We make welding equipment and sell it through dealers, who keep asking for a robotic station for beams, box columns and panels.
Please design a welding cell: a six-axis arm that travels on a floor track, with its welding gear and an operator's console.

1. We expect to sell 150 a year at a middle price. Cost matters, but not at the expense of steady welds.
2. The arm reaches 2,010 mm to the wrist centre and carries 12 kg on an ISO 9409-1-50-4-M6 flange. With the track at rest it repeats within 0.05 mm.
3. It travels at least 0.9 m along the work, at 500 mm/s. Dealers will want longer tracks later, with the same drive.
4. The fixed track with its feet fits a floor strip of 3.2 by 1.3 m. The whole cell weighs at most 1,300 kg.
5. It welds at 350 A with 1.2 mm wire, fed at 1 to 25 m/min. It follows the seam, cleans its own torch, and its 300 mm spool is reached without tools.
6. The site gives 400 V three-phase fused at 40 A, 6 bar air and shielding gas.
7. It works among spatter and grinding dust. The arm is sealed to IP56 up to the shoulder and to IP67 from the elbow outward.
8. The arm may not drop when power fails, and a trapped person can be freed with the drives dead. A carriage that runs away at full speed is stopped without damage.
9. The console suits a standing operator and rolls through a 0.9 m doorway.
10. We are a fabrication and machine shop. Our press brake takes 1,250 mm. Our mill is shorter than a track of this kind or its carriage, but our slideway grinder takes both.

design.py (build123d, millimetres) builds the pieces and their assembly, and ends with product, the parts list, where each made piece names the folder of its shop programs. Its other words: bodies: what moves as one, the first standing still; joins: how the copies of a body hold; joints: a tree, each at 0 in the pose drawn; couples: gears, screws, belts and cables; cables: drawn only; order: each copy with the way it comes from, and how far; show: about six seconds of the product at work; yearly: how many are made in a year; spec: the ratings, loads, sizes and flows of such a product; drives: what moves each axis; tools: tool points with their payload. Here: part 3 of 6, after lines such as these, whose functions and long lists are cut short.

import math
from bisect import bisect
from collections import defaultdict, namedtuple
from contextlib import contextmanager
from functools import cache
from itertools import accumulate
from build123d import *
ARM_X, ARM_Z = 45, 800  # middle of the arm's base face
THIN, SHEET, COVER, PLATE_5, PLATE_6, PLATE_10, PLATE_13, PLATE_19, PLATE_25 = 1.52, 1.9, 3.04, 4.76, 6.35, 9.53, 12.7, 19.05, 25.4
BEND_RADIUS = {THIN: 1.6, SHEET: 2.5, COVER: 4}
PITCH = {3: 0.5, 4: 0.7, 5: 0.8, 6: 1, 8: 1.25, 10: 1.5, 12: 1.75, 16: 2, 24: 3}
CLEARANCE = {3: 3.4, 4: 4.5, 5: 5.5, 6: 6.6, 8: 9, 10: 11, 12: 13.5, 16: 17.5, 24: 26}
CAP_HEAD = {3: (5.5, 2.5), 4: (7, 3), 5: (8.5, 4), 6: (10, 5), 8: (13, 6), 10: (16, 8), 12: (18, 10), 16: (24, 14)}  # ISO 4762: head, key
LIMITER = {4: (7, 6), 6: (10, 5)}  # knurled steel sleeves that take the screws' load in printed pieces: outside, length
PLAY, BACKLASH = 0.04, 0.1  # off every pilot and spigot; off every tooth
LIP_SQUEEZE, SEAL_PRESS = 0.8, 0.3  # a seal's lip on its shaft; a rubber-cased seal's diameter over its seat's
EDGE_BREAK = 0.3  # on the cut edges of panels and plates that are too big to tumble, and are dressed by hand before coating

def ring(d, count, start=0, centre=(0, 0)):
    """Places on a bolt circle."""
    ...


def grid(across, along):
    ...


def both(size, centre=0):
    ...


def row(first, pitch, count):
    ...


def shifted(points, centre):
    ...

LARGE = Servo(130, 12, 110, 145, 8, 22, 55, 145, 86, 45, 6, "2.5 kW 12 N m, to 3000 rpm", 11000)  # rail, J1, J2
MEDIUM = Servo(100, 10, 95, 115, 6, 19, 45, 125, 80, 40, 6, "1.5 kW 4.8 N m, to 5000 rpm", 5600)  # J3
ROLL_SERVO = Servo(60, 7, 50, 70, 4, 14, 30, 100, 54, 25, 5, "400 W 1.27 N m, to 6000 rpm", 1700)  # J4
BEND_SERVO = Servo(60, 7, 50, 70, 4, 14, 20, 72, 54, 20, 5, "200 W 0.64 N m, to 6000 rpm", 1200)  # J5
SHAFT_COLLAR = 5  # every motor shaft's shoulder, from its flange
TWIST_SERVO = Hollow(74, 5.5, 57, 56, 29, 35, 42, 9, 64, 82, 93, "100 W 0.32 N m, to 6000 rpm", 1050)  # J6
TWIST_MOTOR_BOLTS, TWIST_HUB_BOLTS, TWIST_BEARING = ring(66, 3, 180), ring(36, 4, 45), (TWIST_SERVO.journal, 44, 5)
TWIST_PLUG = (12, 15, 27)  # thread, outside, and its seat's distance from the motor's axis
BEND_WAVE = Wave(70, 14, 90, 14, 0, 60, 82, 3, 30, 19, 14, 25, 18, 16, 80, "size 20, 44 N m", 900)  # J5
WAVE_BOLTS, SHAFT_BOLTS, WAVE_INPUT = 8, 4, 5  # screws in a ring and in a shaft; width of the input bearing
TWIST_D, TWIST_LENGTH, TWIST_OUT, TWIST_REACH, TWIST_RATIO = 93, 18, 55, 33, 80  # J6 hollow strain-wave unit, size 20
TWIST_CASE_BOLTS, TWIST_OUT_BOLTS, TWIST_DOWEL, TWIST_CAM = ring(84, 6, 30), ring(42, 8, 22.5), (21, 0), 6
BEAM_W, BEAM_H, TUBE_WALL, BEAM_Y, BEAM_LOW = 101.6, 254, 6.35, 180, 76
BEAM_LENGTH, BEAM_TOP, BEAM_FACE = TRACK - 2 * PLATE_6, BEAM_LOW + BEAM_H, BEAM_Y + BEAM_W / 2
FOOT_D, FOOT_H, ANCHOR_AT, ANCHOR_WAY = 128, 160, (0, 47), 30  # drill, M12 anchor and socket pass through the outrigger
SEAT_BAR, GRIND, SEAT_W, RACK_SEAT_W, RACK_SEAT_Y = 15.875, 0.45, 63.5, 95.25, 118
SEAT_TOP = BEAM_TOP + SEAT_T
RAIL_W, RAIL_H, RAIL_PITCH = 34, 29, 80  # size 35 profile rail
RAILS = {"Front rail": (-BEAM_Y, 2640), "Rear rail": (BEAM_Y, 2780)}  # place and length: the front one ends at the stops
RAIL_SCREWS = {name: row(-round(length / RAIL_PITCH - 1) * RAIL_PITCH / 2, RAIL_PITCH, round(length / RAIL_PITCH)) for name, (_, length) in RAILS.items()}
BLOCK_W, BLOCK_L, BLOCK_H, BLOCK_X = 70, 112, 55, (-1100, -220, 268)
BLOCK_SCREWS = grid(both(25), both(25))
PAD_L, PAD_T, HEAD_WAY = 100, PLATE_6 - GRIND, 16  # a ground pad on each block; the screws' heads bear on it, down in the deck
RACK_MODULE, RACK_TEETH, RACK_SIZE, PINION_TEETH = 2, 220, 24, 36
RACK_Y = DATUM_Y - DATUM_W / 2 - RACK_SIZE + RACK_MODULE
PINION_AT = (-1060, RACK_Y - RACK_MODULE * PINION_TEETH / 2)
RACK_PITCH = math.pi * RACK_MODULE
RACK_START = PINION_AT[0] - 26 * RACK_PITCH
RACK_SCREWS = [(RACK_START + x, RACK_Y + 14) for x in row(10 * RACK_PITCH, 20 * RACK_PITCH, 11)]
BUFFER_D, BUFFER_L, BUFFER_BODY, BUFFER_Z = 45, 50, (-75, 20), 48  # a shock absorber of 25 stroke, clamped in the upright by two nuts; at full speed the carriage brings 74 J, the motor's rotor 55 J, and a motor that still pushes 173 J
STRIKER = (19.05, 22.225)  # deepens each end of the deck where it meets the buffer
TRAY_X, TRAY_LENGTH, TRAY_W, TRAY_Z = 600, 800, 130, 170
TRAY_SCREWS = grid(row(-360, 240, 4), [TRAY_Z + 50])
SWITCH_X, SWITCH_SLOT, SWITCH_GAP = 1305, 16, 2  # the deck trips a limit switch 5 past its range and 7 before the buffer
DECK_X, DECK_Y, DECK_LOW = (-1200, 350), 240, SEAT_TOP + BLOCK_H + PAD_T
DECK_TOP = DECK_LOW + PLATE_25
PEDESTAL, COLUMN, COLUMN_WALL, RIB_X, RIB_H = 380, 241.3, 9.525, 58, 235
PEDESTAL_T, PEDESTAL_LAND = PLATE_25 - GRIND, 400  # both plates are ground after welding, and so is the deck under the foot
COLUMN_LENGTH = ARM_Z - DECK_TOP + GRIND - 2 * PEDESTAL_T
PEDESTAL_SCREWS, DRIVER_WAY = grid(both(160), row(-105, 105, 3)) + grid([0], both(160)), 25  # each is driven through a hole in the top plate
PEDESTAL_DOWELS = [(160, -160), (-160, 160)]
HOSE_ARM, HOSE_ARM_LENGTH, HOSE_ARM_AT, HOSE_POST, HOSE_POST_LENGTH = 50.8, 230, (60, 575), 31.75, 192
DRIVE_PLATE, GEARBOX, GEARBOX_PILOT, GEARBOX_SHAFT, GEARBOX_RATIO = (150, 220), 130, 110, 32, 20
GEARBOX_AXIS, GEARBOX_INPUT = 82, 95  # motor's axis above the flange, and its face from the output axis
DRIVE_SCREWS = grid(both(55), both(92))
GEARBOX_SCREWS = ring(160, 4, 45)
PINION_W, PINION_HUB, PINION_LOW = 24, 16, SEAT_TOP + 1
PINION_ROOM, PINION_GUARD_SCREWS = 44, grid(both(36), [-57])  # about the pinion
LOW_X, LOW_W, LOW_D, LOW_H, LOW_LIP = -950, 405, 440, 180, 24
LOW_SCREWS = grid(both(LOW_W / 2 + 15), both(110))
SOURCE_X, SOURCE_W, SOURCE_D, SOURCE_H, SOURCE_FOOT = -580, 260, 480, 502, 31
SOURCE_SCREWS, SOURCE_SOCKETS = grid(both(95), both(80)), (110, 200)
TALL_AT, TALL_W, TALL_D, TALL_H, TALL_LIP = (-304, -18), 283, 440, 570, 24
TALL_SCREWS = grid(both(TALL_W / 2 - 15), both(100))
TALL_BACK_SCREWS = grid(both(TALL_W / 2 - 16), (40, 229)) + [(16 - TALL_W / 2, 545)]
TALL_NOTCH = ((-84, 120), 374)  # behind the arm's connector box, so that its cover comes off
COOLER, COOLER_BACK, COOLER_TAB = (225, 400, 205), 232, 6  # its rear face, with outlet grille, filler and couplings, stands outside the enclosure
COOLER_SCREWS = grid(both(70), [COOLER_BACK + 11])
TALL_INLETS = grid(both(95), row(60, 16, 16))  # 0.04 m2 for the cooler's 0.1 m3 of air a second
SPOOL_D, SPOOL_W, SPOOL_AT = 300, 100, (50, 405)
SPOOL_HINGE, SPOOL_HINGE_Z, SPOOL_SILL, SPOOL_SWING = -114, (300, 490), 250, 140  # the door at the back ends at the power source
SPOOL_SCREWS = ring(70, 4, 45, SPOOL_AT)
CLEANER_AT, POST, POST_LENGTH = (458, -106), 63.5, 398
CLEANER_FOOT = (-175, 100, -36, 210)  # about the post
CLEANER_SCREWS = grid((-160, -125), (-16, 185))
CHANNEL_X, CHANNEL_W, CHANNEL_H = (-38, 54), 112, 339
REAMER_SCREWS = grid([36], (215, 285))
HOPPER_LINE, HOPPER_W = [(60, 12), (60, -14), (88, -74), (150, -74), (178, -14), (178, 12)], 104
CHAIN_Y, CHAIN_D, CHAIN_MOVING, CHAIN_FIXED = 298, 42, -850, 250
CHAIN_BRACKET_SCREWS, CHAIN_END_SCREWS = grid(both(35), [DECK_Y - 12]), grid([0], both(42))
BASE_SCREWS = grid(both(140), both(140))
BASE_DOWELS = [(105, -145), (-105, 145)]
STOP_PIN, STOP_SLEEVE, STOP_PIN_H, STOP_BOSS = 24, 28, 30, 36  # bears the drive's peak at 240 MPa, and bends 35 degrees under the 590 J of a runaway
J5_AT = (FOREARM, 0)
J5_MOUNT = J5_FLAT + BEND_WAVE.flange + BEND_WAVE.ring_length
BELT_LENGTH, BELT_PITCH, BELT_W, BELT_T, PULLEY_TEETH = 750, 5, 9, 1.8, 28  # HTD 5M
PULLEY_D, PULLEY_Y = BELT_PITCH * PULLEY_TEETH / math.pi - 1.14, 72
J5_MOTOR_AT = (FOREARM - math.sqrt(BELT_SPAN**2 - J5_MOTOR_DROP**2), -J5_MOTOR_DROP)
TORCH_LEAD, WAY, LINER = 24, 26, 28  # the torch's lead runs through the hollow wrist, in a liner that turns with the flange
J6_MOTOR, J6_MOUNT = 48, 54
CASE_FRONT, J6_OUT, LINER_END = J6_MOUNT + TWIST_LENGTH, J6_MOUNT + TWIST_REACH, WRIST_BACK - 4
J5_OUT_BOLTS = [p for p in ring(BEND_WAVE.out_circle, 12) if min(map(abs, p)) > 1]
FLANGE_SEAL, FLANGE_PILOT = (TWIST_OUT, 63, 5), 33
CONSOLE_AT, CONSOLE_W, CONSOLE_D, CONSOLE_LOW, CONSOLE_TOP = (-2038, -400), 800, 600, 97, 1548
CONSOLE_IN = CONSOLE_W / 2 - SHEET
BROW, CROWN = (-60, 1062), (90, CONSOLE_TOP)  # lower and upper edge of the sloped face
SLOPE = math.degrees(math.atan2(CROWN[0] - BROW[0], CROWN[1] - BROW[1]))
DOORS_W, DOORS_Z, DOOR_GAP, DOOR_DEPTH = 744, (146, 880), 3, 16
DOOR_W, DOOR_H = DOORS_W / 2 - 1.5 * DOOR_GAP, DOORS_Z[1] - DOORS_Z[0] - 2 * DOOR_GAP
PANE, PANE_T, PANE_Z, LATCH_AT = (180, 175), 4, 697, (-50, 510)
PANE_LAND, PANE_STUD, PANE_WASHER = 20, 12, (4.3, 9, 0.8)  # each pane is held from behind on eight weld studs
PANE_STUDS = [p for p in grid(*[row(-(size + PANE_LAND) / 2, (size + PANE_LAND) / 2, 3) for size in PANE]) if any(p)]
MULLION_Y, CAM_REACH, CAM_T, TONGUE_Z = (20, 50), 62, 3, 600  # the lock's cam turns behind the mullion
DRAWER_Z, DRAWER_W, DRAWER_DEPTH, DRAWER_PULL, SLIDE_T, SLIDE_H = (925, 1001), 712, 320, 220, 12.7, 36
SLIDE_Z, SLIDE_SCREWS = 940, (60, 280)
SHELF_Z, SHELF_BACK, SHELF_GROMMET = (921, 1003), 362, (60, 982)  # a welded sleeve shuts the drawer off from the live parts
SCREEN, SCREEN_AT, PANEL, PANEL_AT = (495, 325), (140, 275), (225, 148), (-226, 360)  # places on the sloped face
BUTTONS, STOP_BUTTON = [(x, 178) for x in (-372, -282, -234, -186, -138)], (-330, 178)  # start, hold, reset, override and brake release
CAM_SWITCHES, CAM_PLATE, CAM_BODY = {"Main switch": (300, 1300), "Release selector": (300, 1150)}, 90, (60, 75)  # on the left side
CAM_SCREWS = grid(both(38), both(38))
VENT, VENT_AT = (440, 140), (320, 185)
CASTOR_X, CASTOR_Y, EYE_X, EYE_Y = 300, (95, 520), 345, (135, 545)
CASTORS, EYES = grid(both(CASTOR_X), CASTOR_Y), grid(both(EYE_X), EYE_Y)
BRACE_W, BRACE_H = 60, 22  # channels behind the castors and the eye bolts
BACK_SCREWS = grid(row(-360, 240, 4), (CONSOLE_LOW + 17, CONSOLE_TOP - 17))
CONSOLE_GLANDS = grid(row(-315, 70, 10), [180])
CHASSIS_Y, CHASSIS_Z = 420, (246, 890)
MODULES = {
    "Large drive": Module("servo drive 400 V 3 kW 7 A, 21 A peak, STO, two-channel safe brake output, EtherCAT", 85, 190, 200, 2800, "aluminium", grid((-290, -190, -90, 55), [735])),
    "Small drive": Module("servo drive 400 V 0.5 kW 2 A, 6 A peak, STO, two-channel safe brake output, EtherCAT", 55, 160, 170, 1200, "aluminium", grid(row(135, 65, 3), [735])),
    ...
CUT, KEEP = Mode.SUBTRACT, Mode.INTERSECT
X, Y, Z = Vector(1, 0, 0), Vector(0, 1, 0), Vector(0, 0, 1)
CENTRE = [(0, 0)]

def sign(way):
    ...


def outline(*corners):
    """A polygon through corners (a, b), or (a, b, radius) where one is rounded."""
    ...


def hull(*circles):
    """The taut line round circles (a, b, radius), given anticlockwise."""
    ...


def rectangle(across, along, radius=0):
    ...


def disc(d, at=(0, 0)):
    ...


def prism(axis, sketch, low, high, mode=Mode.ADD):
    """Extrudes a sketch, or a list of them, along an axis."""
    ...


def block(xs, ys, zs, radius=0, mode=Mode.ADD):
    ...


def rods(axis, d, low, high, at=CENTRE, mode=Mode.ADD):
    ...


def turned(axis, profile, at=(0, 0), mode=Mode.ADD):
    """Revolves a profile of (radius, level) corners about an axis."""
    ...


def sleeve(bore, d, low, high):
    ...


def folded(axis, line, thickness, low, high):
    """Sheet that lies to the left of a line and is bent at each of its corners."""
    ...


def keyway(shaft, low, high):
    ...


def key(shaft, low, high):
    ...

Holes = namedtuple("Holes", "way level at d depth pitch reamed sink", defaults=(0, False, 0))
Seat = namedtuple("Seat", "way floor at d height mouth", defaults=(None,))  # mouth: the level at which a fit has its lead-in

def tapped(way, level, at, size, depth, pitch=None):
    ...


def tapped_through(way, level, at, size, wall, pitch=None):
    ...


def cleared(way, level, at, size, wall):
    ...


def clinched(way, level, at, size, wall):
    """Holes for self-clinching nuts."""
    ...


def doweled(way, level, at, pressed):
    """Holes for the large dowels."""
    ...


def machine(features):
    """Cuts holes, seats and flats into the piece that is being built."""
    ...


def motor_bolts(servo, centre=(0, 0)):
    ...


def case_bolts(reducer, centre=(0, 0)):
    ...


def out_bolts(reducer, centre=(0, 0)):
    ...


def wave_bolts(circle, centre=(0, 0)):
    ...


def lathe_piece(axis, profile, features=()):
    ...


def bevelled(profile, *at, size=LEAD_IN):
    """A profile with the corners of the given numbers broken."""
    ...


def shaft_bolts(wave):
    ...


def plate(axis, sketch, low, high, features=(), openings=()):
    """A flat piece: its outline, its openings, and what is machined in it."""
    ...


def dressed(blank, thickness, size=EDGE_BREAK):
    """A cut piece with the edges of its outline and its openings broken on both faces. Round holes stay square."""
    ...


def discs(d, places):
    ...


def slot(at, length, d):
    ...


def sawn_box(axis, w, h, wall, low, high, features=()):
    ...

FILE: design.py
TRAY_CUTS = [clinched("+Z", TRAY_Z + COVER, shifted(CHAIN_END_SCREWS, (CHAIN_FIXED - TRAY_X, CHAIN_Y - BEAM_FACE)), 5, COVER)]


def chain_tray_blank():
    with BuildPart() as part:
        folded("X", [(0, TRAY_Z + 70), (0, TRAY_Z), (TRAY_W, TRAY_Z), (TRAY_W, TRAY_Z + 30)], COVER, *both(TRAY_LENGTH / 2))
        rods("Y", CLEARANCE[6], -5, 5, TRAY_SCREWS, CUT)
        machine(TRAY_CUTS)
    return part.part


def make_chain_tray():
    return dressed(chain_tray_blank(), COVER)


# ================================================================ carriage
BLOCK_PLACES = grid(BLOCK_X, both(BEAM_Y))
DECK_BLOCK_SCREWS = [p for at in BLOCK_PLACES for p in shifted(BLOCK_SCREWS, at)]
UNDER_SCREWS = shifted(SOURCE_SCREWS, (SOURCE_X, 0))
DECK_CUTS = [
    Holes("+Z", PLATE_25, DECK_BLOCK_SCREWS, HEAD_WAY, PLATE_25 + 0.5),
    cleared("+Z", PLATE_25, UNDER_SCREWS, 8, PLATE_25),
    tapped_through("+Z", PLATE_25, shifted(PEDESTAL_SCREWS, (ARM_X, 0)), 16, PLATE_25),
    doweled("+Z", PLATE_25, shifted(PEDESTAL_DOWELS, (ARM_X, 0)), True),
    tapped_through("+Z", PLATE_25, shifted(COOLER_SCREWS, TALL_AT), 8, PLATE_25),
    tapped("+Z", PLATE_25, shifted(DRIVE_SCREWS, PINION_AT) + shifted(CLEANER_SCREWS, CLEANER_AT), 10, 17),
    tapped("+Z", PLATE_25, shifted(LOW_SCREWS, (LOW_X, 0)) + shifted(TALL_SCREWS, TALL_AT) + shifted(CHAIN_BRACKET_SCREWS, (CHAIN_MOVING, 0)), 6, 13),
    tapped("-Z", 0, shifted(PINION_GUARD_SCREWS, PINION_AT), 6, 13),
]


def deck_blank():
    windows = [disc(112, PINION_AT), rectangle((-960, -800), (-150, -10), 20), rectangle(both(85, ARM_X), both(85), 20)]
    return plate("Z", rectangle(DECK_X, both(DECK_Y), 8), 0, PLATE_25, openings=windows)


def make_deck():
    with BuildPart() as part:
        add(dressed(deck_blank(), PLATE_25, EDGE_BREAK + GRIND))  # so that the break outlasts the grinding
        machine(DECK_CUTS)
        block(both(PEDESTAL_LAND / 2, ARM_X), both(DECK_Y), (PLATE_25 - GRIND, PLATE_25), mode=CUT)
    return part.part


def block_pad(low):
    return plate("Z", rectangle(both(PAD_L / 2), both(BLOCK_W / 2), 5), low, PAD_T, openings=discs(CLEARANCE[8], BLOCK_SCREWS))


def make_block_pad():
    """The blocks float in its holes, and are drawn tight once they run true on their rails."""
    return block_pad(0)


def make_striker():
    return plate("Y", rectangle((0, STRIKER[0]), (-STRIKER[1], 0)), *both(SEAT_W / 2))


def pedestal_plate(low, high, features=()):
    return plate("Z", rectangle(both(PEDESTAL / 2), both(PEDESTAL / 2), 8), low, high, features, [disc(150)])


PEDESTAL_FOOT_CUTS = [cleared("-Z", 0, PEDESTAL_SCREWS, 16, PEDESTAL_T), doweled("-Z", 0, PEDESTAL_DOWELS, False)]
PEDESTAL_TOP_CUTS = [tapped_through("+Z", PEDESTAL_T, BASE_SCREWS, 16, PEDESTAL_T), doweled("+Z", PEDESTAL_T, BASE_DOWELS, True), Holes("+Z", PEDESTAL_T, PEDESTAL_SCREWS, DRIVER_WAY, PEDESTAL_T + 0.5)]


def make_pedestal_foot():
    return dressed(pedestal_plate(0, PEDESTAL_T, PEDESTAL_FOOT_CUTS), PEDESTAL_T)


def make_pedestal_top():
    return dressed(pedestal_plate(0, PEDESTAL_T, PEDESTAL_TOP_CUTS), PEDESTAL_T)


def make_column():
    return sawn_box("Z", COLUMN, COLUMN, COLUMN_WALL, 0, COLUMN_LENGTH)


def make_rib():
    return plate("X", outline((0, 0), (0, RIB_H), (-10, RIB_H), (-60, 12), (-60, 0)), *both(PLATE_13 / 2))


LIGHT_WALL = 3.175


def make_hose_arm():
    return sawn_box("X", HOSE_ARM, HOSE_ARM, LIGHT_WALL, 0, HOSE_ARM_LENGTH)


def make_hose_post():
    """Spare lengths of lead are hung over it."""
    return lathe_piece("Z", sleeve(HOSE_POST - 2 * LIGHT_WALL, HOSE_POST, 0, HOSE_POST_LENGTH))


DRIVE_PLATE_CUTS = [
    Seat("+Z", -1, CENTRE, GEARBOX_PILOT, PLATE_13 + 1, PLATE_13),
    tapped_through("+Z", PLATE_13, GEARBOX_SCREWS, 8, PLATE_13),
    Holes("+Z", PLATE_13, DRIVE_SCREWS, 12, PLATE_13 + 0.5),  # wide, to set the mesh
]


def drive_plate_outline():
    return rectangle(both(DRIVE_PLATE[0] / 2), both(DRIVE_PLATE[1] / 2), 8)


def make_drive_plate():
    return plate("Z", drive_plate_outline(), 0, PLATE_13, DRIVE_PLATE_CUTS)


def make_pinion_guard():
    """Hangs under the deck, about the pinion's axis, and passes the rack with 3 mm to spare.."""
    room, wall, floor = PINION_ROOM, 3, BEAM_TOP - 3
    rack, seat, beam = (y - PINION_AT[1] - 3 for y in (RACK_Y - RACK_MODULE, RACK_SEAT_Y, BEAM_Y - BEAM_W / 2))
    over, top = SEAT_TOP + RACK_SIZE + 3, DECK_LOW
    with BuildPart() as part:
        prism("X", outline((-room - wall, floor - wall, 6), (beam, floor - wall), (beam, floor), (seat, floor), (seat, SEAT_TOP - 3), (rack, SEAT_TOP - 3), (rack, over), (rack + 27, over), (rack + 27, top),
                           (-room - wall, top)), *both(room + wall))
        prism("X", outline((-room, floor, 3), (2 * room, floor), (2 * room, top), (-room, top)), *both(room), CUT)
        prism("Z", outline((-room - wall, -room), (-room - wall, -67, 6), (room + wall, -67, 6), (room + wall, -room)), top - 5, top)
        rods("Z", LIMITER[6][0], top - 5, top, PINION_GUARD_SCREWS, CUT)
    return part.part


CHAIN_BRACKET_CUTS = [tapped_through("+Z", PLATE_6, shifted(CHAIN_END_SCREWS, (0, CHAIN_Y)), 5, PLATE_6)]


def make_chain_bracket():
    return plate("Z", rectangle(both(48), (DECK_Y - 22, CHAIN_Y + 54), 6), 0, PLATE_6, CHAIN_BRACKET_CUTS, discs(CLEARANCE[6], CHAIN_BRACKET_SCREWS))


LOW_Y = both(LOW_D / 2, -5)


def low_hood_blank():
    half, lip = LOW_W / 2, LOW_W / 2 + LOW_LIP
    with BuildPart() as part:
        folded("Y", [(lip, THIN), (half, THIN), (half, LOW_H), (-half, LOW_H), (-half, THIN), (-lip, THIN)], THIN, LOW_Y[0] + THIN, LOW_Y[1] - THIN)
        rods("Z", CLEARANCE[6], -1, 3, LOW_SCREWS, CUT)
    return part.part


def make_low_hood():
    return dressed(low_hood_blank(), THIN)


def low_end(*openings):
    corner = BEND_RADIUS[THIN] + THIN
    return plate("Y", outline((-LOW_W / 2, 0), (LOW_W / 2, 0), (LOW_W / 2, LOW_H, corner), (-LOW_W / 2, LOW_H, corner)), 0, THIN, openings=openings)


LOW_GROMMET, TALL_EYE, TALL_GROMMET = (150, 60), (-86, 514), (-70, 228)


def low_front_blank():
    return low_end()


def make_low_front():
    return dressed(low_front_blank(), THIN)


def low_back_blank():
    return low_end(disc(24, LOW_GROMMET), *[slot((-60, z), 160, 6) for z in row(60, 16, 6)])

def make_low_back():
    return dressed(low_back_blank(), THIN)


TALL_SIDE_Y = TALL_D / 2 - SHEET


def tall_side_cuts(hand):
    """Clinch nuts in the rear lip of the left side (-1), or of the right one (1), which is fitted turned round."""
    way = "+Y" if hand < 0 else "-Y"
    return [clinched(way, sign(way) * TALL_SIDE_Y, [(16, z) for x, z in TALL_BACK_SCREWS if x * hand > 0], 4, SHEET)]


def tall_side(hand, *openings):
    """A side of the tall enclosure, with its outer face on x = 0."""
    bend = BEND_RADIUS[SHEET] + SHEET
    with BuildPart() as part:
        folded("Z", [(TALL_LIP, TALL_SIDE_Y), (0, TALL_SIDE_Y), (0, -TALL_SIDE_Y), (TALL_LIP, -TALL_SIDE_Y)], SHEET, bend + 2, TALL_H - bend)
        folded("Y", [(0, 40), (0, 0), (TALL_LIP, 0)], SHEET, *both(TALL_SIDE_Y - bend - 2))
        rods("Z", CLEARANCE[6], -1, 3, grid([15], {y for _, y in TALL_SCREWS}), CUT)
        prism("X", list(openings), -1, 3, CUT)
        machine(tall_side_cuts(hand))
    return part.part


def spool_side_blank():
    return tall_side(-1, *discs(CLEARANCE[6], SPOOL_SCREWS))


def make_spool_side():
    return dressed(spool_side_blank(), SHEET)


def notched_side_blank():
    """Fitted turned round."""
    (near, far), low = TALL_NOTCH
    return tall_side(1, rectangle((-far, -near), (low, TALL_H + 20), 10), *[slot(p, 160, 8) for p in TALL_INLETS])


def make_notched_side():
    return dressed(notched_side_blank(), SHEET)


def tall_front_blank():
    with BuildPart() as part:
        folded("X", [(TALL_D / 2, TALL_H), (-TALL_D / 2, TALL_H), (-TALL_D / 2, 0)], SHEET, *both(TALL_W / 2))
        rods("Y", 24, -TALL_D / 2 - 1, -TALL_D / 2 + 3, [TALL_EYE], CUT)
        prism("Z", [slot((5, y), 70, 30) for y in (-110, 150)], TALL_H - 3, TALL_H + 1, CUT)  # hand holes
    return part.part


def make_tall_front():
    return dressed(tall_front_blank(), SHEET)


BACK_TOP = TALL_H - SHEET - 0.5


def tall_back_blank():
    """Straddles the cooler, and carries the spool's door on its one tall stile.."""
    half, inner, over, stile = TALL_W / 2, COOLER[0] / 2 + 2, COOLER[2] + 2, SPOOL_HINGE - DOOR_GAP / 2
    line = outline((-half, 0), (-inner, 0), (-inner, over, 3), (inner, over, 3), (inner, 0), (half, 0), (half, SPOOL_SILL), (stile, SPOOL_SILL, 2), (stile, BACK_TOP), (-half, BACK_TOP))
    return plate("Y", line, 0, SHEET, openings=[*discs(CLEARANCE[4], TALL_BACK_SCREWS), disc(24, TALL_GROMMET)])


def make_tall_back():
    return dressed(tall_back_blank(), SHEET)


def spool_door_blank():
    """Shuts on the side's lip."""
    return plate("Y", rectangle((SPOOL_HINGE + DOOR_GAP / 2, TALL_W / 2), (SPOOL_SILL + DOOR_GAP, BACK_TOP - 1), 3), 0, SHEET, openings=[slot((40, SPOOL_AT[1]), 70, 30)])


def make_spool_door():
    return dressed(spool_door_blank(), SHEET)


CLEANER_FOOT_CUTS = [cleared("+Z", PLATE_19, CLEANER_SCREWS, 10, PLATE_19)]


def cleaner_foot_blank():
    return plate("Z", rectangle(CLEANER_FOOT[:2], CLEANER_FOOT[2:], 8), 0, PLATE_19, CLEANER_FOOT_CUTS, [disc(25)])


def make_cleaner_foot():
    return dressed(cleaner_foot_blank(), PLATE_19)


def make_cleaner_post():
    return sawn_box("Z", POST, POST, TUBE_WALL, 0, POST_LENGTH)


def make_cleaner_shelf():
    return plate("Z", rectangle((CHANNEL_X[0] - 5, HOPPER_LINE[0][0]), both(CHANNEL_W / 2 + 5), 3), -PLATE_5, 0)


def cleaner_channel_blank():
    (back, front), half = CHANNEL_X, CHANNEL_W / 2
    with BuildPart() as part:
        folded("Z", [(front, half), (back, half), (back, -half), (front, -half)], COVER, 0, CHANNEL_H)
        rods("Y", 14, -half - 1, half + 1, [(2, 312), (-14, 53)], CUT)
        rods("Y", CLEARANCE[6], -half - 1, half + 1, REAMER_SCREWS, CUT)
    return part.part


def make_cleaner_channel():
    return dressed(cleaner_channel_blank(), COVER)


def make_hopper():
    with BuildPart() as part:
        folded("Y", HOPPER_LINE, COVER, *both(HOPPER_W / 2 - SHEET))
    return part.part


def make_hopper_end():
    corner = BEND_RADIUS[COVER] + COVER
    return plate("Y", outline(HOPPER_LINE[0], *[(*p, corner) for p in HOPPER_LINE[1:-1]], HOPPER_LINE[-1]), 0, SHEET)


# ================================================================ console
SLOPED = Plane((0, *BROW), x_dir=X, z_dir=(0, -math.cos(math.radians(SLOPE)), math.sin(math.radians(SLOPE))))
CONSOLE_BACK = CONSOLE_D - SHEET
VENT_SCREWS = grid(both(VENT[0] / 2 - 9), both(VENT[1] / 2 - 20))
SIDE_CUTS = [clinched("+X", SHEET, shifted(VENT_SCREWS, VENT_AT), 4, SHEET)]
SWITCH_SIDE_CUTS = [*SIDE_CUTS, clinched("+X", SHEET, [p for at in CAM_SWITCHES.values() for p in shifted(CAM_SCREWS, at)], 4, SHEET)]
HEAD_CUTS = [clinched("+Y", CONSOLE_BACK, [p for p in BACK_SCREWS if p[1] > BROW[1]], 4, SHEET)]
FRONT_CUTS = [clinched("+Y", CONSOLE_BACK, [p for p in BACK_SCREWS if p[1] < BROW[1]], 4, SHEET)]


def screen_screws(size, at=(0, 0)):
    return grid(both(size[0] / 2 - 30, at[0]), both(size[1] / 2 - 8, at[1]))


def screen_hole(size, at=(0, 0), less=0):
    return rectangle(both(size[0] / 2 - 16 - less, at[0]), both(size[1] / 2 - 16 - less, at[1]), 3)


def module_screws(module, at=(0, 0)):
    return grid([at[0]], both(module.h / 2 + 7, at[1]))


def console_side(features, *openings):
    corner = BEND_RADIUS[SHEET] + SHEET
    line = outline((0, CONSOLE_LOW, corner), (CONSOLE_BACK, CONSOLE_LOW, corner), (CONSOLE_BACK, CONSOLE_TOP, corner), (*CROWN, corner), (*BROW, corner), (0, BROW[1]))
    return plate("X", line, 0, SHEET, features, [rectangle(both(VENT[0] / 2 - 20, VENT_AT[0]), both(VENT[1] / 2 - 15, VENT_AT[1]), 4), *openings])


def console_side_blank():
    return console_side(SIDE_CUTS)


def make_console_side():
    return dressed(console_side_blank(), SHEET)


def switch_side_blank():
    return console_side(SWITCH_SIDE_CUTS, *[rectangle(both(CAM_BODY[0] / 2 + 1, y), both(CAM_BODY[0] / 2 + 1, z), 4) for y, z in CAM_SWITCHES.values()])


def make_switch_side():
    return dressed(switch_side_blank(), SHEET)


def make_console_head():
    cutouts = [screen_hole(SCREEN, SCREEN_AT), screen_hole(PANEL, PANEL_AT), *discs(22.4, [*BUTTONS, STOP_BUTTON]), *discs(CLEARANCE[4], screen_screws(SCREEN, SCREEN_AT) + screen_screws(PANEL, PANEL_AT))]
    with BuildPart() as part:
        folded("X", [(CONSOLE_BACK, CONSOLE_TOP - 30), (CONSOLE_BACK, CONSOLE_TOP), CROWN, BROW, (20, BROW[1])], SHEET, *both(CONSOLE_IN))
        extrude([SLOPED * c for c in cutouts], amount=SHEET + 1, dir=-SLOPED.z_dir, mode=CUT)
        rods("Z", CLEARANCE[10], CONSOLE_TOP - 3, CONSOLE_TOP + 1, EYES, CUT)
        machine(HEAD_CUTS)
    return part.part


def console_front_blank():
    with BuildPart() as part:
        folded("X", [(0, BROW[1]), (0, CONSOLE_LOW), (CONSOLE_BACK, CONSOLE_LOW), (CONSOLE_BACK, CONSOLE_LOW + 30)], SHEET, *both(CONSOLE_IN))
        prism("Y", [rectangle(both(DOORS_W / 2), zs, 2) for zs in (DOORS_Z, DRAWER_Z)], -1, 3, CUT)
        rods("Z", CLEARANCE[12], CONSOLE_LOW - 1, CONSOLE_LOW + 3, CASTORS, CUT)
        machine(FRONT_CUTS)
    return part.part


def make_console_front():
    return dressed(console_front_blank(), SHEET)


def console_back_blank():
    vents = [slot(p, 180, 6) for p in grid(row(-240, 240, 3), row(1320, 16, 10))]  # both fans blow in, and the air leaves here
    return plate("Y", rectangle(both(CONSOLE_W / 2), (CONSOLE_LOW, CONSOLE_TOP), 3), CONSOLE_BACK, CONSOLE_D, openings=[*discs(CLEARANCE[4], BACK_SCREWS), *discs(25.4, CONSOLE_GLANDS), *vents])


def make_console_back():
    return dressed(console_back_blank(), SHEET)


def make_console_brace():
    """Spreads the load of two castors or two eye bolts to the sides.."""
    with BuildPart() as part:
        folded("X", [(-BRACE_W / 2, BRACE_H), (-BRACE_W / 2, 0), (BRACE_W / 2, 0), (BRACE_W / 2, BRACE_H)], COVER, *both(CONSOLE_IN))
        prism("Z", discs(CLEARANCE[12], grid(both(CASTOR_X), [0])) + discs(CLEARANCE[10], grid(both(EYE_X), [0])), -1, 4, CUT)
    return part.part


CHASSIS_CUTS = [tapped_through("-Y", CHASSIS_Y, [p for m in MODULES.values() for at in m.at for p in module_screws(m, at)], 4, PLATE_5)]


def make_chassis():
    return plate("Y", rectangle(both(CONSOLE_IN), CHASSIS_Z), CHASSIS_Y, CHASSIS_Y + PLATE_5, CHASSIS_CUTS)


DOOR_X, DOOR_Z = (DOOR_W + DOOR_GAP) / 2, sum(DOORS_Z) / 2
LATCH = (20, 54)


def door(*openings):
    """A shallow tray about its own middle, with its face on y = 0."""
    w, h, bend = DOOR_W / 2, DOOR_H / 2, BEND_RADIUS[THIN] + THIN
    with BuildPart() as part:
        folded("Z", [(-w, DOOR_DEPTH), (-w, 0), (w, 0), (w, DOOR_DEPTH)], THIN, *both(h - bend - 1.5))
        folded("X", [(DOOR_DEPTH, h), (0, h), (0, -h), (DOOR_DEPTH, -h)], THIN, *both(w - bend - 1.5))
        prism("Y", [rectangle(both(PANE[0] / 2), both(PANE[1] / 2, PANE_Z - DOOR_Z), 3), *openings], -1, 3, CUT)
    return part.part


def left_door_blank():
    return door(rectangle(both(LATCH[0] / 2, LATCH_AT[0] + DOOR_X), both(LATCH[1] / 2, LATCH_AT[1] - DOOR_Z), 2))


def make_left_door():
    return dressed(left_door_blank(), THIN)


def right_door_blank():
    return door()


def make_right_door():
    return dressed(right_door_blank(), THIN)


def make_door_stop():
    """Welded behind the top of the doorway.."""
    return plate("X", outline((SHEET, 2), (DOOR_DEPTH, 2), (DOOR_DEPTH, -20, 2), (34, -20, 4), (34, 40, 10), (SHEET, 40)), *both(PLATE_5 / 2))


def make_mullion():
    """Welded behind the doorway, above and below it.."""
    (front, back), (low, high) = MULLION_Y, DOORS_Z
    return plate("X", outline((SHEET, low - 28), (back, low - 28, 10), (back, high + 28, 10), (SHEET, high + 28), (SHEET, high + 3), (front, high + 3, 3), (front, low - 3, 3), (SHEET, low - 3)), *both(PLATE_5 / 2))


def make_door_tongue():
    """Welded on the right door's edge."""
    return plate("Y", rectangle((-12, 9), both(40), 3), DOOR_DEPTH, DOOR_DEPTH + SHEET)


PANE_CUTS = [Seat("-Y", 1.2, PANE_STUDS, 7, 1.2), Seat("-Y", PANE_T + 0.5, PANE_STUDS, 5, PANE_T + 0.5)]  # recessed for the studs' flanges


def pane_outline():
    return rectangle(both(PANE[0] / 2 + PANE_LAND), both(PANE[1] / 2 + PANE_LAND), 5)


def make_pane():
    return plate("Y", pane_outline(), 0, PANE_T, PANE_CUTS)


DRAWER_LOW, PULL_SCREWS = SLIDE_Z - 8, grid(both(40), [sum(DRAWER_Z) / 2])


def make_drawer():
    half, top, relief = DRAWER_W / 2, DRAWER_LOW + 56, BEND_RADIUS[THIN] + THIN + 1.5
    with BuildPart() as part:
        folded("Y", [(-half, top), (-half, DRAWER_LOW), (half, DRAWER_LOW), (half, top)], THIN, THIN, DRAWER_DEPTH - relief)
        folded("X", [(DRAWER_DEPTH / 2, DRAWER_LOW), (DRAWER_DEPTH, DRAWER_LOW), (DRAWER_DEPTH, top)], THIN, *both(half - relief))
        rods("X", CLEARANCE[4], -half - 1, half + 1, grid(SLIDE_SCREWS, [SLIDE_Z + SLIDE_H / 2]), CUT)
    return part.part


def drawer_front_blank():
    return plate("Y", rectangle(both(DOORS_W / 2 - DOOR_GAP), (DRAWER_Z[0] + DOOR_GAP, DRAWER_Z[1] - DOOR_GAP), 2), 0, THIN, openings=discs(CLEARANCE[4], PULL_SCREWS))


def make_drawer_front():
    return dressed(drawer_front_blank(), THIN)


BEARER_X = DRAWER_W / 2 + 3


def make_drawer_bearer():
    """Welded to the console's side, under a slide.."""
    return plate("Z", rectangle((0, CONSOLE_IN - BEARER_X), both(150)), -COVER, 0, openings=discs(CLEARANCE[4], grid([6.5], both(110))))


BEARER_SCREWS = grid(both(BEARER_X + 6.5), SLIDE_SCREWS)


def make_drawer_shelf():
    """Floor and back of the drawer's sleeve. Its holes pass the slides' screws, but no finger.."""
    with BuildPart() as part:
        folded("X", [(SHEET, SHELF_Z[0]), (SHELF_BACK, SHELF_Z[0]), (SHELF_BACK, SHELF_Z[1])], THIN, *both(CONSOLE_IN))
        rods("Z", 10, SHELF_Z[0] - 1, SHELF_Z[0] + 3, BEARER_SCREWS, CUT)
        rods("Y", 24, SHELF_BACK - 3, SHELF_BACK + 1, [SHELF_GROMMET], CUT)
    return part.part


def make_drawer_roof():
    return plate("Z", rectangle(both(CONSOLE_IN), (SHEET, SHELF_BACK)), SHELF_Z[1], SHELF_Z[1] + THIN)


# ================================================================ bought: motors
# A servo motor stands with its flange on z = 0
def servo_inside(s):
    """Journal, bearing, bearing width, stator bore, and the levels of the front and the rear bearing."""
    width = round(s.shaft / 2)
    return s.shaft + 3, round(s.flange * 0.42) + 2, width, round(s.flange * 0.54), -2 - width, -round(s.body * 0.7)


SEALED = (LARGE, MEDIUM, ROLL_SERVO)  # their shafts stand in grease


def servo_seal(s):
    journal = servo_inside(s)[0]
    return journal, journal + 12, 4


def make_servo_seal(s):
    journal, seat, width = servo_seal(s)
    return make_ring(journal - 2 * LIP_SQUEEZE, seat, width)


def make_servo_housing(s):
    journal, bearing, width, bore, front, rear = servo_inside(s)
    half, relief = s.flange / 2, s.circle / 2 - CAP_HEAD[s.bolt][0] / 2 - 1.5
    cut = relief * math.sqrt(2) - half
    with BuildPart() as part:
        block(both(half), both(half), (-s.plate, 0), s.flange / 10)
        prism("Z", outline((half, -cut), (half, cut), (cut, half), (-cut, half), (-half, cut), (-half, -cut), (-cut, -half), (cut, -half)), -s.body, -s.plate)
        turned("Z", bevelled(sleeve(0, s.pilot - PLAY, 0, 3), 2))
        if s.flange > 60:  # cooling ribs, and the brake's seam
            for across in both(cut * 0.55):
                for side in both(half):
                    block(both(cut * 0.16, across), both(3, side), (rear + 8, -s.plate - 10), mode=CUT)
                    block(both(3, side), both(cut * 0.16, across), (rear + 8, -s.plate - 10), mode=CUT)
            turned("Z", sleeve(s.flange - 4, 2 * s.flange, rear - 1.5, rear + 1.5), mode=CUT)
            rods("X", 26, half - 4, plug_seat(s)[0], [(0, plug_seat(s)[1])])
        else:
            block((half - 1, half + 6), both(s.flange / 6), (-s.body + 4, -s.body + 26), 1.5)
        mouth = [(servo_seal(s)[1] / 2, 4), (servo_seal(s)[1] / 2, -1), (journal / 2 + 0.5, -1)] if s in SEALED else [(journal / 2 + 0.5, 4)]
        turned("Z", [(0, 4), *mouth, (journal / 2 + 0.5, -2), (bearing / 2, -2), (bearing / 2, front), (bore / 2, front), (bore / 2, rear + width), (bearing / 2, rear + width),
                     (bearing / 2, rear), (journal / 2 + 2, rear), (journal / 2 + 2, rear - 2), (s.flange * 0.33, rear - 2), (s.flange * 0.33, -s.body), (0, -s.body)], mode=CUT)
        rods("Z", CLEARANCE[s.bolt], -s.plate, 0, motor_bolts(s), CUT)
    return part.part


def plug_seat(s):
    return s.flange - 10 if s is LARGE else s.flange / 2 + 8, 35 - s.body


def shaft_end(s):
    return [tapped("+Z", s.reach, CENTRE, s.end_screw, s.end_screw * 3.5)]


def make_servo_rotor(s):
    journal, _, width, bore, front, rear = servo_inside(s)
    r, tail, drum = journal / 2 - 0.01, -s.body - s.cap_length / 2, bore / 2 - 0.8
    with BuildPart() as part:
        turned("Z", bevelled([(0, s.reach), (s.shaft / 2 - 0.01, s.reach), (s.shaft / 2 - 0.01, SHAFT_COLLAR), (r, SHAFT_COLLAR), (r, front), (r + 1, front), (r + 1, front - 3), (drum, front - 3),
                              (drum, rear + width + 3), (r + 1, rear + width + 3), (r + 1, rear + width), (r, rear + width), (r, -s.body + 1), (4, -s.body + 1), (4, tail), (0, tail)], 1))
        key(s.shaft, SHAFT_COLLAR + 2, s.reach - 1)
        machine(shaft_end(s))
    return part.part


def make_ring(bore, d, width):
    """A bearing or a seal, standing on z = 0."""
    return lathe_piece("Z", bevelled(sleeve(bore, d, 0, width), 0, 1, 2, 3, size=0.3))


def make_shaft_seal(shaft, seat, width):
    """As sold: tight on both."""
    return make_ring(shaft - 2 * LIP_SQUEEZE, seat + SEAL_PRESS, width)


def make_servo_bearing(s):
    return make_ring(*servo_inside(s)[:3])


def make_servo_brake(s):
    journal, *_, rear = servo_inside(s)
    return lathe_piece("Z", sleeve(journal + 1, s.flange * 0.66, -s.body + 3, rear - 2))


def make_servo_encoder(s):
    back, r = -s.body - s.cap_length, s.cap / 2
    with BuildPart() as part:
        turned("Z", [(0, back), (r - 2, back, 4), (r, -s.body), (r - 3, -s.body), (r - 4, -s.body - 6), (4.5, -s.body - 6), (4.5, back + s.cap_length / 2 - 1), (0, back + s.cap_length / 2 - 1)])
        if s.flange > 60:
            rods("X", 16, r - 6, r + 34, [(0, back + 14)])
            rods("Z", 14, back + 14, back + 38, [(r + 26, 0)])
    return part.part


# The J6 motor is hollow, and goes into the wrist from the front. Its socket, on +x, lies on the J5 axis.
TWIST_BEARINGS = (-TWIST_BEARING[2], 2 - TWIST_SERVO.stator)
TWIST_SOCKET = [tapped("+X", TWIST_PLUG[2], [(0, -J6_MOTOR)], TWIST_PLUG[0], 4.5, 1)]
TWIST_HUB_TAPS = [tapped_through("+Z", TWIST_SERVO.hub_top, TWIST_HUB_BOLTS, 3, 6.5)]


def make_twist_stator():
    s, (front, rear), seat, (thread, plug, face) = TWIST_SERVO, TWIST_BEARINGS, TWIST_BEARING[1] / 2, TWIST_PLUG
    pilot, width = (s.pilot - PLAY) / 2, TWIST_BEARING[2]
    with BuildPart() as part:
        turned("Z", [(seat, s.plate), (s.flange / 2, s.plate), (s.flange / 2, 0), (pilot, 0), (pilot, -20), (s.body / 2, -21), (s.body / 2, -s.stator), (seat - 3, -s.stator), (seat - 3, rear), (seat, rear),
                     (seat, rear + width), (seat - 1, rear + width), (seat - 1, front), (seat, front)])
        rods("Z", CLEARANCE[3], 0, s.plate, TWIST_MOTOR_BOLTS, CUT)
        rods("Z", 6, s.plate - 3, s.plate, TWIST_MOTOR_BOLTS, CUT)
        rods("X", plug + 1, face, s.body, TWIST_SOCKET[0].at, CUT)
        rods("X", thread, face - TWIST_SOCKET[0].depth, face, TWIST_SOCKET[0].at, CUT)
    return part.part


def make_twist_rotor():
    s, (front, rear), width = TWIST_SERVO, TWIST_BEARINGS, TWIST_BEARING[2]
    r, drum, tail = s.journal / 2 - 0.01, TWIST_BEARING[1] / 2 - 1.6, 3 - s.encoder
    with BuildPart() as part:
        turned("Z", [(s.bore / 2, s.hub_top), (s.hub / 2, s.hub_top), (s.hub / 2, 1), (r, 1), (r, front), (r + 1, front), (r + 1, front - 3), (drum, front - 3), (drum, rear + width + 3),
                     (r + 1, rear + width + 3), (r + 1, rear + width), (r, rear + width), (r, tail), (s.bore / 2, tail)])
        rods("Z", 3, s.hub_top - TWIST_HUB_TAPS[0].depth, s.hub_top, TWIST_HUB_BOLTS, CUT)
    return part.part


def make_twist_brake():
    s = TWIST_SERVO
    return lathe_piece("Z", sleeve(s.journal + 1, s.body, -s.brake, -s.stator))


def make_twist_encoder():
    s = TWIST_SERVO
    return lathe_piece("Z", bevelled(sleeve(s.journal + 1, s.body, -s.encoder, -s.brake), 1))


TWIST_PLUG_L = 18


def make_twist_plug():
    """Slim enough to pass through the J5 reducer's sleeve; the lead leaves along +z."""
    thread, d, _ = TWIST_PLUG
    return lathe_piece("Z", bevelled([(0, -4), (thread / 2, -4), (thread / 2, 0), (d / 2, 0), (d / 2, TWIST_PLUG_L), (0, TWIST_PLUG_L)], 4, size=2))


def make_power_plug():
    """A keyed M23 elbow plug, on its socket at z = 0; the lead leaves along +x."""
    with BuildPart() as part:
        turned("Z", bevelled([(0, 0), (15, 0), (15, 14), (13, 14), (13, 44), (0, 44)], 1, 4, size=2))
        turned("X", [(0, 0), (11, 0), (11, 26), (13, 26), (13, 38), (9, 44), (0, 44)], (0, 30))
    return part.part


# ================================================================ bought: reducers
# A cycloidal reducer has its mounting face on z = 0 and its output toward +z.
def rv_levels(rv):
    """Bearing width, and where the two discs begin and end."""
    return rv.web / 2, rv.web / 2 - rv.spigot_length, rv.length - rv.web


def oring_groove(rv):
    return rv.spigot - 3, -rv.spigot_length / 2


def make_rv_case(rv):
    (_, low, high), (groove, level) = rv_levels(rv), oring_groove(rv)
    spigot, seat, pins = (rv.spigot - PLAY) / 2, rv.out / 2 + 6, rv.out / 2 + 1
    with BuildPart() as part:
        turned("Z", bevelled([(seat, -rv.spigot_length), (spigot, -rv.spigot_length), (spigot, 0), (rv.d / 2, 0), (rv.d / 2, rv.flange), (spigot, rv.flange), (spigot, rv.length - 6), (seat, rv.length - 6),
                              (seat, high), (pins, high), (pins, low), (seat, low)], 1, 6))
        turned("Z", sleeve(groove, rv.d, *both(1.35, level)), mode=CUT)
        rods("Z", CLEARANCE[rv.case_bolt], 0, rv.flange, case_bolts(rv), CUT)
    return part.part


def rv_output(rv):
    return [tapped("+Z", rv.length, out_bolts(rv), rv.out_bolt, rv.web - 6)]


def rv_posts(rv, start):
    return ring(rv.out * 0.64, 3, start)


def make_rv_carrier(rv):
    _, low, high = rv_levels(rv)
    with BuildPart() as part:
        turned("Z", bevelled(sleeve(rv.gear + 2, rv.out - PLAY, high, rv.length), 2))
        turned("Z", sleeve(rv.gear + 2, rv.out - PLAY, 1 - rv.spigot_length, low))
        rods("Z", rv.out / 6, low, high, rv_posts(rv, 0))
        rods("Z", rv.out / 8, low, high, rv_posts(rv, 60))  # crankshafts
        machine(rv_output(rv))
    return part.part


def make_rv_disc(rv):
    """One of the two cycloid discs, off centre on its three cranks."""
    _, low, high = rv_levels(rv)
    return plate("Z", disc(rv.out - 2, (1.2, 0)), 0.3, (high - low) / 2 - 0.3, openings=[disc(rv.gear + 6), *discs(rv.out / 6 + 5, rv_posts(rv, 0)), *discs(rv.out / 8, rv_posts(rv, 60))])


def make_rv_bearing(rv):
    return make_ring(rv.out, rv.out + 12, rv_levels(rv)[0])


def make_rv_seal(rv):
    return make_ring(rv.out - 2 * LIP_SQUEEZE, rv.out + 12, rv.web / 2 - 6)


def input_end(rv, gap):
    return gap + rv.length - 9


def make_input_gear(rv, s, gap):
    """On the motor's shaft, in the motor's coordinates; gap is from the motor's flange to the reducer's."""
    with BuildPart() as part:
        turned("Z", [(s.shaft / 2, SHAFT_COLLAR), (rv.gear / 2, SHAFT_COLLAR), (rv.gear / 2, input_end(rv, gap)), (3.3, input_end(rv, gap)), (3.3, s.reach + 1), (s.shaft / 2, s.reach + 1)])
        keyway(s.shaft, 0, s.reach + 1)
    return part.part


# A hollow strain-wave reducer has its fixed ring's face on z = 0 and its output flange toward +z.
def wave_inside(w):
    """The circular spline's bore, the crossed-roller bearing's bore and outside, and where the unit ends."""
    return round(w.ring * 0.7), w.ring - 10, w.ring + 4, w.ring_length + w.flange


def wave_ring_taps(w):
    return [tapped("-Z", 0, wave_bolts(w.ring_circle), w.bolt, w.bolt * 2.6)]


def wave_shaft_taps(w):
    return [tapped("-Z", -w.stick, shaft_bolts(w), 3, 9)]


def wave_out_bolts(w):
    return J5_OUT_BOLTS if w is BEND_WAVE else wave_bolts(w.out_circle)


def wave_grip(w):
    return w.flange - w.bolt - 0.5


def make_wave_ring(w):
    spline, inner, _, end = wave_inside(w)
    return lathe_piece("Z", bevelled([(spline / 2, 0), ((w.ring - PLAY) / 2, 0), ((w.ring - PLAY) / 2, w.ring_length), (inner / 2 + 2, w.ring_length), (inner / 2 + 2, w.ring_length + 2), (inner / 2 - 0.01, w.ring_length + 2),
                                      (inner / 2 - 0.01, end - 4), (spline / 2, end - 4)], 1), wave_ring_taps(w))


def make_wave_bearing(w):
    _, inner, outer, _ = wave_inside(w)
    return make_ring(inner, outer, w.flange - 6)


def make_wave_input_bearing(w):
    return make_ring(w.shaft, wave_inside(w)[0], WAVE_INPUT - 0.03)


def make_wave_output(w):
    """Flange, flexspline, and the sleeve that keeps the leads off the fast shaft."""
    spline, inner, outer, end = wave_inside(w)
    liner, way, start = w.liner / 2, w.way / 2, w.ring_length + 0.3
    boss = [((w.ring - PLAY) / 2, end), ((w.ring - PLAY) / 2, end + w.boss), (way, end + w.boss)] if w.boss else [(way, end)]
    with BuildPart() as part:
        turned("Z", [(outer / 2 - 2, start), ((w.d - PLAY) / 2, start), ((w.d - PLAY) / 2, end), *boss, (way, -w.sleeve), (liner, -w.sleeve), (liner, end - 3), (spline / 2 - 1.5, end - 3), (spline / 2 - 1.5, WAVE_INPUT),
                     (spline / 2 - 0.3, WAVE_INPUT), (spline / 2 - 0.3, end - 3), (outer / 2 - 2, end - 3), (outer / 2 - 2, end - 4), (outer / 2, end - 4), (outer / 2, w.ring_length + 2), (outer / 2 - 2, w.ring_length + 2)])
        rods("Z", CLEARANCE[w.bolt], start, end, wave_out_bolts(w), CUT)
        rods("Z", CAP_HEAD[w.bolt][0] + 0.8, start, end - wave_grip(w), wave_out_bolts(w), CUT)
    return part.part


def make_wave_generator(w):
    spline, *_, end = wave_inside(w)
    r, cam = (w.shaft - PLAY) / 2, spline / 2 - 1.55
    return lathe_piece("Z", bevelled([(w.bore / 2, -w.stick), (r, -w.stick), (r, WAVE_INPUT), (cam, WAVE_INPUT), (cam, w.ring_length - 2), (r, w.ring_length - 2), (r, end - 3.2), (w.bore / 2, end - 3.2)], 1, size=0.4), wave_shaft_taps(w))


TWIST_TAPS = [tapped("+Z", TWIST_REACH, TWIST_OUT_BOLTS, 4, 10)]
TWIST_HUB = J6_MOTOR + TWIST_SERVO.hub_top - J6_MOUNT


def make_twist_case():
    r, neck = (TWIST_D - PLAY) / 2, TWIST_OUT / 2 + 0.5
    with BuildPart() as part:
        turned("Z", bevelled([(26, 0), (r, 0), (r, TWIST_LENGTH), (neck, TWIST_LENGTH), (neck, 16), (35, 16), (35, 10), (26, 10)], 1))
        rods("Z", CLEARANCE[4], 0, TWIST_LENGTH, TWIST_CASE_BOLTS, CUT)
    return part.part


def make_twist_output():
    """Flexspline, output, and the liner that keeps the torch's lead off the motor's shaft."""
    end = LINER_END - J6_MOUNT
    profile = [(24.5, 1), (25.7, 1), (25.7, 10.05), (34.97, 10.05), (34.97, 15.95), (TWIST_OUT / 2, 15.95), (TWIST_OUT / 2, TWIST_REACH), (FLANGE_PILOT / 2, TWIST_REACH), (FLANGE_PILOT / 2, TWIST_REACH - 3),
               (WAY / 2, TWIST_REACH - 3), (WAY / 2, end), (LINER / 2, end), (LINER / 2, 14), (24.5, 14)]
    return lathe_piece("Z", bevelled(profile, 6, 7, 11, size=0.5), [*TWIST_TAPS, Holes("+Z", TWIST_REACH, [TWIST_DOWEL], 6, 7, reamed=True, sink=7)])


def make_twist_generator():
    """Its rim pilots on the motor's hub, to which it is screwed."""
    s = TWIST_SERVO
    profile = [(s.bore / 2, TWIST_HUB), (s.hub / 2 + 0.01, TWIST_HUB), (s.hub / 2 + 0.01, TWIST_HUB - 2), (24.45, TWIST_HUB - 2), (24.45, TWIST_HUB + TWIST_CAM), (s.bore / 2, TWIST_HUB + TWIST_CAM)]
    return lathe_piece("Z", bevelled(profile, 2, 4, size=0.4), [cleared("+Z", TWIST_HUB + TWIST_CAM, TWIST_HUB_BOLTS, 3, TWIST_CAM)])


# The rail's right-angle gearbox has its flange on z = 0, its output shaft down and its motor on +x.
GEARBOX_LOW = PINION_LOW + 0.5 - DECK_TOP - PLATE_13  # the shaft's end
GEARBOX_COLLAR = GEARBOX_LOW - 0.5 + PINION_W + PINION_HUB
GEARBOX_TAPS = [tapped("+X", GEARBOX_INPUT, motor_bolts(LARGE, (0, GEARBOX_AXIS)), 8, 16)]
GEARBOX_SHAFT_TAP = [tapped("-Z", GEARBOX_LOW, CENTRE, 10, 24)]


def make_gearbox_case():
    with BuildPart() as part:
        block(both(GEARBOX / 2 + 3), both(GEARBOX / 2 + 3), (0, 12), 10)
        rods("Z", GEARBOX + 6, 12, GEARBOX_AXIS + 50)
        rods("X", 96, 0, GEARBOX_INPUT, [(0, GEARBOX_AXIS)])
        prism("X", rectangle(both(GEARBOX / 2), both(GEARBOX / 2, GEARBOX_AXIS), 12), GEARBOX_INPUT - 22, GEARBOX_INPUT)
        turned("Z", bevelled([(0, -34), (46, -34), (46, -10), ((GEARBOX_PILOT - PLAY) / 2, -10), ((GEARBOX_PILOT - PLAY) / 2, 0), (0, 0)], 1, 3))
        turned("Z", [(0, -40), (22.5, -40), (22.5, 10), (50, 10), (50, 58), (20.05, 58), (20.05, 104), (0, 104)], mode=CUT)
        turned("X", [(0, 10), (20, 10), (20, GEARBOX_INPUT - 5), (LARGE.pilot / 2, GEARBOX_INPUT - 5), (LARGE.pilot / 2, GEARBOX_INPUT), (0, GEARBOX_INPUT)], (0, GEARBOX_AXIS), CUT)
        rods("Z", CLEARANCE[8], 0, 12, GEARBOX_SCREWS, CUT)
        machine(GEARBOX_TAPS)
    return part.part


def make_gearbox_shaft():
    r = GEARBOX_SHAFT / 2 - 0.01
    with BuildPart() as part:
        turned("Z", bevelled([(0, GEARBOX_LOW), (r, GEARBOX_LOW), (r, GEARBOX_COLLAR), (22.47, GEARBOX_COLLAR), (22.47, 10.05), (49, 10.05), (49, 57.9), (20, 57.9), (20, 103), (0, 103)], 1))
        key(GEARBOX_SHAFT, GEARBOX_LOW + 2, GEARBOX_COLLAR - 2)
        machine(GEARBOX_SHAFT_TAP)
    return part.part


def make_gearbox_input():
    """In the motor's coordinates."""
    with BuildPart() as part:
        turned("Z", [(LARGE.shaft / 2, SHAFT_COLLAR), (19.9, SHAFT_COLLAR), (19.9, GEARBOX_INPUT - 20.1), (0, GEARBOX_INPUT - 20.1), (0, LARGE.reach + 1), (LARGE.shaft / 2, LARGE.reach + 1)])
        keyway(LARGE.shaft, 0, LARGE.reach + 1)
    return part.part


PULLEY_W, PULLEY_FLANGE, PULLEY_HEADS = 16, 48, 12


def pulley():
    """Flanged on its inner side only, so that the belt slides on from the outer one."""
    with BuildPart() as part:
        rods("Z", PULLEY_D, 0, PULLEY_W)
        rods("Z", 3.2, 2, PULLEY_W, ring(PULLEY_D - 1, PULLEY_TEETH), CUT)
        rods("Z", PULLEY_FLANGE, 0, 2)
    return part.part


def make_motor_pulley():
    with BuildPart() as part:
        add(pulley())
        rods("Z", BEND_SERVO.shaft, 0, PULLEY_W, mode=CUT)
        keyway(BEND_SERVO.shaft, 0, PULLEY_W)
    return part.part


def make_reducer_pulley():
    with BuildPart() as part:
        add(pulley())
        rods("Z", BEND_WAVE.bore, 0, PULLEY_W, mode=CUT)
        rods("Z", BEND_WAVE.shaft + 2, PULLEY_HEADS, PULLEY_W, mode=CUT)
        rods("Z", BEND_WAVE.shaft, 0, J5_MOUNT + BEND_WAVE.stick - PULLEY_Y, mode=CUT)
        rods("Z", CLEARANCE[3], 0, PULLEY_W, shaft_bolts(BEND_WAVE), CUT)
    return part.part


def make_belt():
    loop = lambda r: hull((*J5_MOTOR_AT, r), (*J5_AT, r))
    return plate("Y", loop(PULLEY_D / 2 + BELT_T), *both(BELT_W / 2, PULLEY_Y + PULLEY_W / 2), openings=[loop(PULLEY_D / 2 + 0.02)])


# ================================================================ bought: track
def rail_section(play=0):
    """Narrower at its waist, where the balls run."""
    half = RAIL_W / 2 + play
    side = [(half, 0), (half, 8), (half - 5, 12), (half - 5, 17), (half, 21), (half, RAIL_H - 3), (half - 3, RAIL_H + play)]
    return outline(*side, *[(-y, z) for y, z in side[::-1]])

def make_rail(name):
    holes = grid(RAIL_SCREWS[name], [0])
    with BuildPart() as part:
        prism("X", rail_section(), *both(RAILS[name][1] / 2))
        rods("Z", CLEARANCE[8], 0, RAIL_H, holes, CUT)
        rods("Z", 14, RAIL_H - 12, RAIL_H, holes, CUT)
    return part.part


BLOCK_TAPS = [tapped("+Z", BLOCK_H, BLOCK_SCREWS, 8, 12)]


def make_guide_block():
    with BuildPart() as part:
        prism("X", rectangle(both(BLOCK_W / 2), (7.5, BLOCK_H), 1.5), -40, 40)
        prism("X", rectangle(both(BLOCK_W / 2 - 1), (7.5, BLOCK_H - 8), 4), *both(BLOCK_L / 2))  # end caps with scrapers
        prism("X", rail_section(0.06), *both(BLOCK_L / 2), CUT)
        machine(BLOCK_TAPS)
    return part.part


def make_rack():
    m, lean = RACK_MODULE, math.tan(math.radians(20))
    flank = lambda y: RACK_PITCH / 4 + 0.05 - y * lean
    line = [(x + side * flank(y), RACK_Y + y) for x in row(RACK_START, RACK_PITCH, RACK_TEETH + 1) for side, y in ((-1, -m), (-1, 1.25 * m), (1, 1.25 * m), (1, -m))][2:-2]
    back = RACK_Y - m + RACK_SIZE
    with BuildPart() as part:
        prism("Z", outline(*line, (line[-1][0], back), (line[0][0], back)), 0, RACK_SIZE)
        rods("Z", CLEARANCE[6], 0, RACK_SIZE, RACK_SCREWS, CUT)
        rods("Z", 11, RACK_SIZE - 7, RACK_SIZE, RACK_SCREWS, CUT)
    return part.part


def male(d, low, high, pitch=None):
    return [{"male": True, "d": d, "pitch": pitch or PITCH[d], "from": [0, 0, high], "to": [0, 0, low]}]


def make_foot():
    """The spot-faced hole takes a floor anchor."""
    profile = [(0, 0), (FOOT_D / 2, 0, 2), (FOOT_D / 2, 15, 4), (22, 24), (20, 36), (12, 36), (12, FOOT_H - 2), (10, FOOT_H), (0, FOOT_H)]
    return lathe_piece("Z", profile, [Seat("+Z", 14, [ANCHOR_AT], 27, 10), cleared("+Z", 14, [ANCHOR_AT], 12, 14)])


def make_buffer():
    """Its threaded body, and the rod with its button out at full stroke."""
    (back, front), r, button = BUFFER_BODY, BUFFER_D / 2, BUFFER_L - 5
    return lathe_piece("Z", bevelled([(0, back), (r, back), (r, front), (8, front), (8, button), (15, button), (15, BUFFER_L), (0, BUFFER_L)], 1, 2, 6))


SWITCH_Z = (-16, DECK_LOW - BEAM_TOP - PLATE_6 - SWITCH_GAP)


def make_stop_pin():
    """Pressed in, and driven out from the connector box once it has been bent."""
    r, sleeve_r = STOP_PIN / 2, STOP_SLEEVE / 2
    return lathe_piece("Z", [(0, 1 - STOP_BOSS), (r - 1, 1 - STOP_BOSS), (r, 3 - STOP_BOSS), (r, 0), (sleeve_r, 0), (sleeve_r, STOP_PIN_H, 3), (0, STOP_PIN_H)])


def make_limit_switch():
    return lathe_piece("Z", sleeve(0, 12, *SWITCH_Z))


def make_square_plug(size, wall):
    with BuildPart() as part:
        block(both(size / 2), both(size / 2), (0, 3), 2 * wall)
        block(both(size / 2 - wall + 0.02), both(size / 2 - wall + 0.02), (-14, 0), wall + 0.02)
        block(both(size / 2 - wall - 2), both(size / 2 - wall - 2), (-14, 0), 2, CUT)
    return part.part


def make_round_plug():
    inner = HOSE_POST / 2 - LIGHT_WALL + 0.02
    return lathe_piece("Z", [(inner - 2, -14), (inner, -14), (inner, 0), (HOSE_POST / 2, 0), (HOSE_POST / 2, 4, 3), (0, 4), (0, 0), (inner - 2, 0)])


def make_chain_end():
    with BuildPart() as part:
        block(both(20), both(50), (0, 5), 3)
        block(both(20), both(33), (0, CHAIN_D + 14), 3)
        block(both(21), both(28), (5, CHAIN_D + 9), mode=CUT)
        rods("Z", CLEARANCE[5], 0, 5, CHAIN_END_SCREWS, CUT)
    return part.part


# ================================================================ bought: welding gear
SOURCE_TAPS = [tapped("-Z", 0, SOURCE_SCREWS, 8, 14)]
SOURCE_FACE = 10 - SOURCE_D / 2


def source_outline(less=0):
    w, top = SOURCE_W / 2 - less, SOURCE_H - less
    return outline((-w, SOURCE_FOOT + less, 6), (w, SOURCE_FOOT + less, 6), (w, top - 28, 8), (w - 44, top, 8), (44 - w, top, 8), (-w, top - 28, 8))
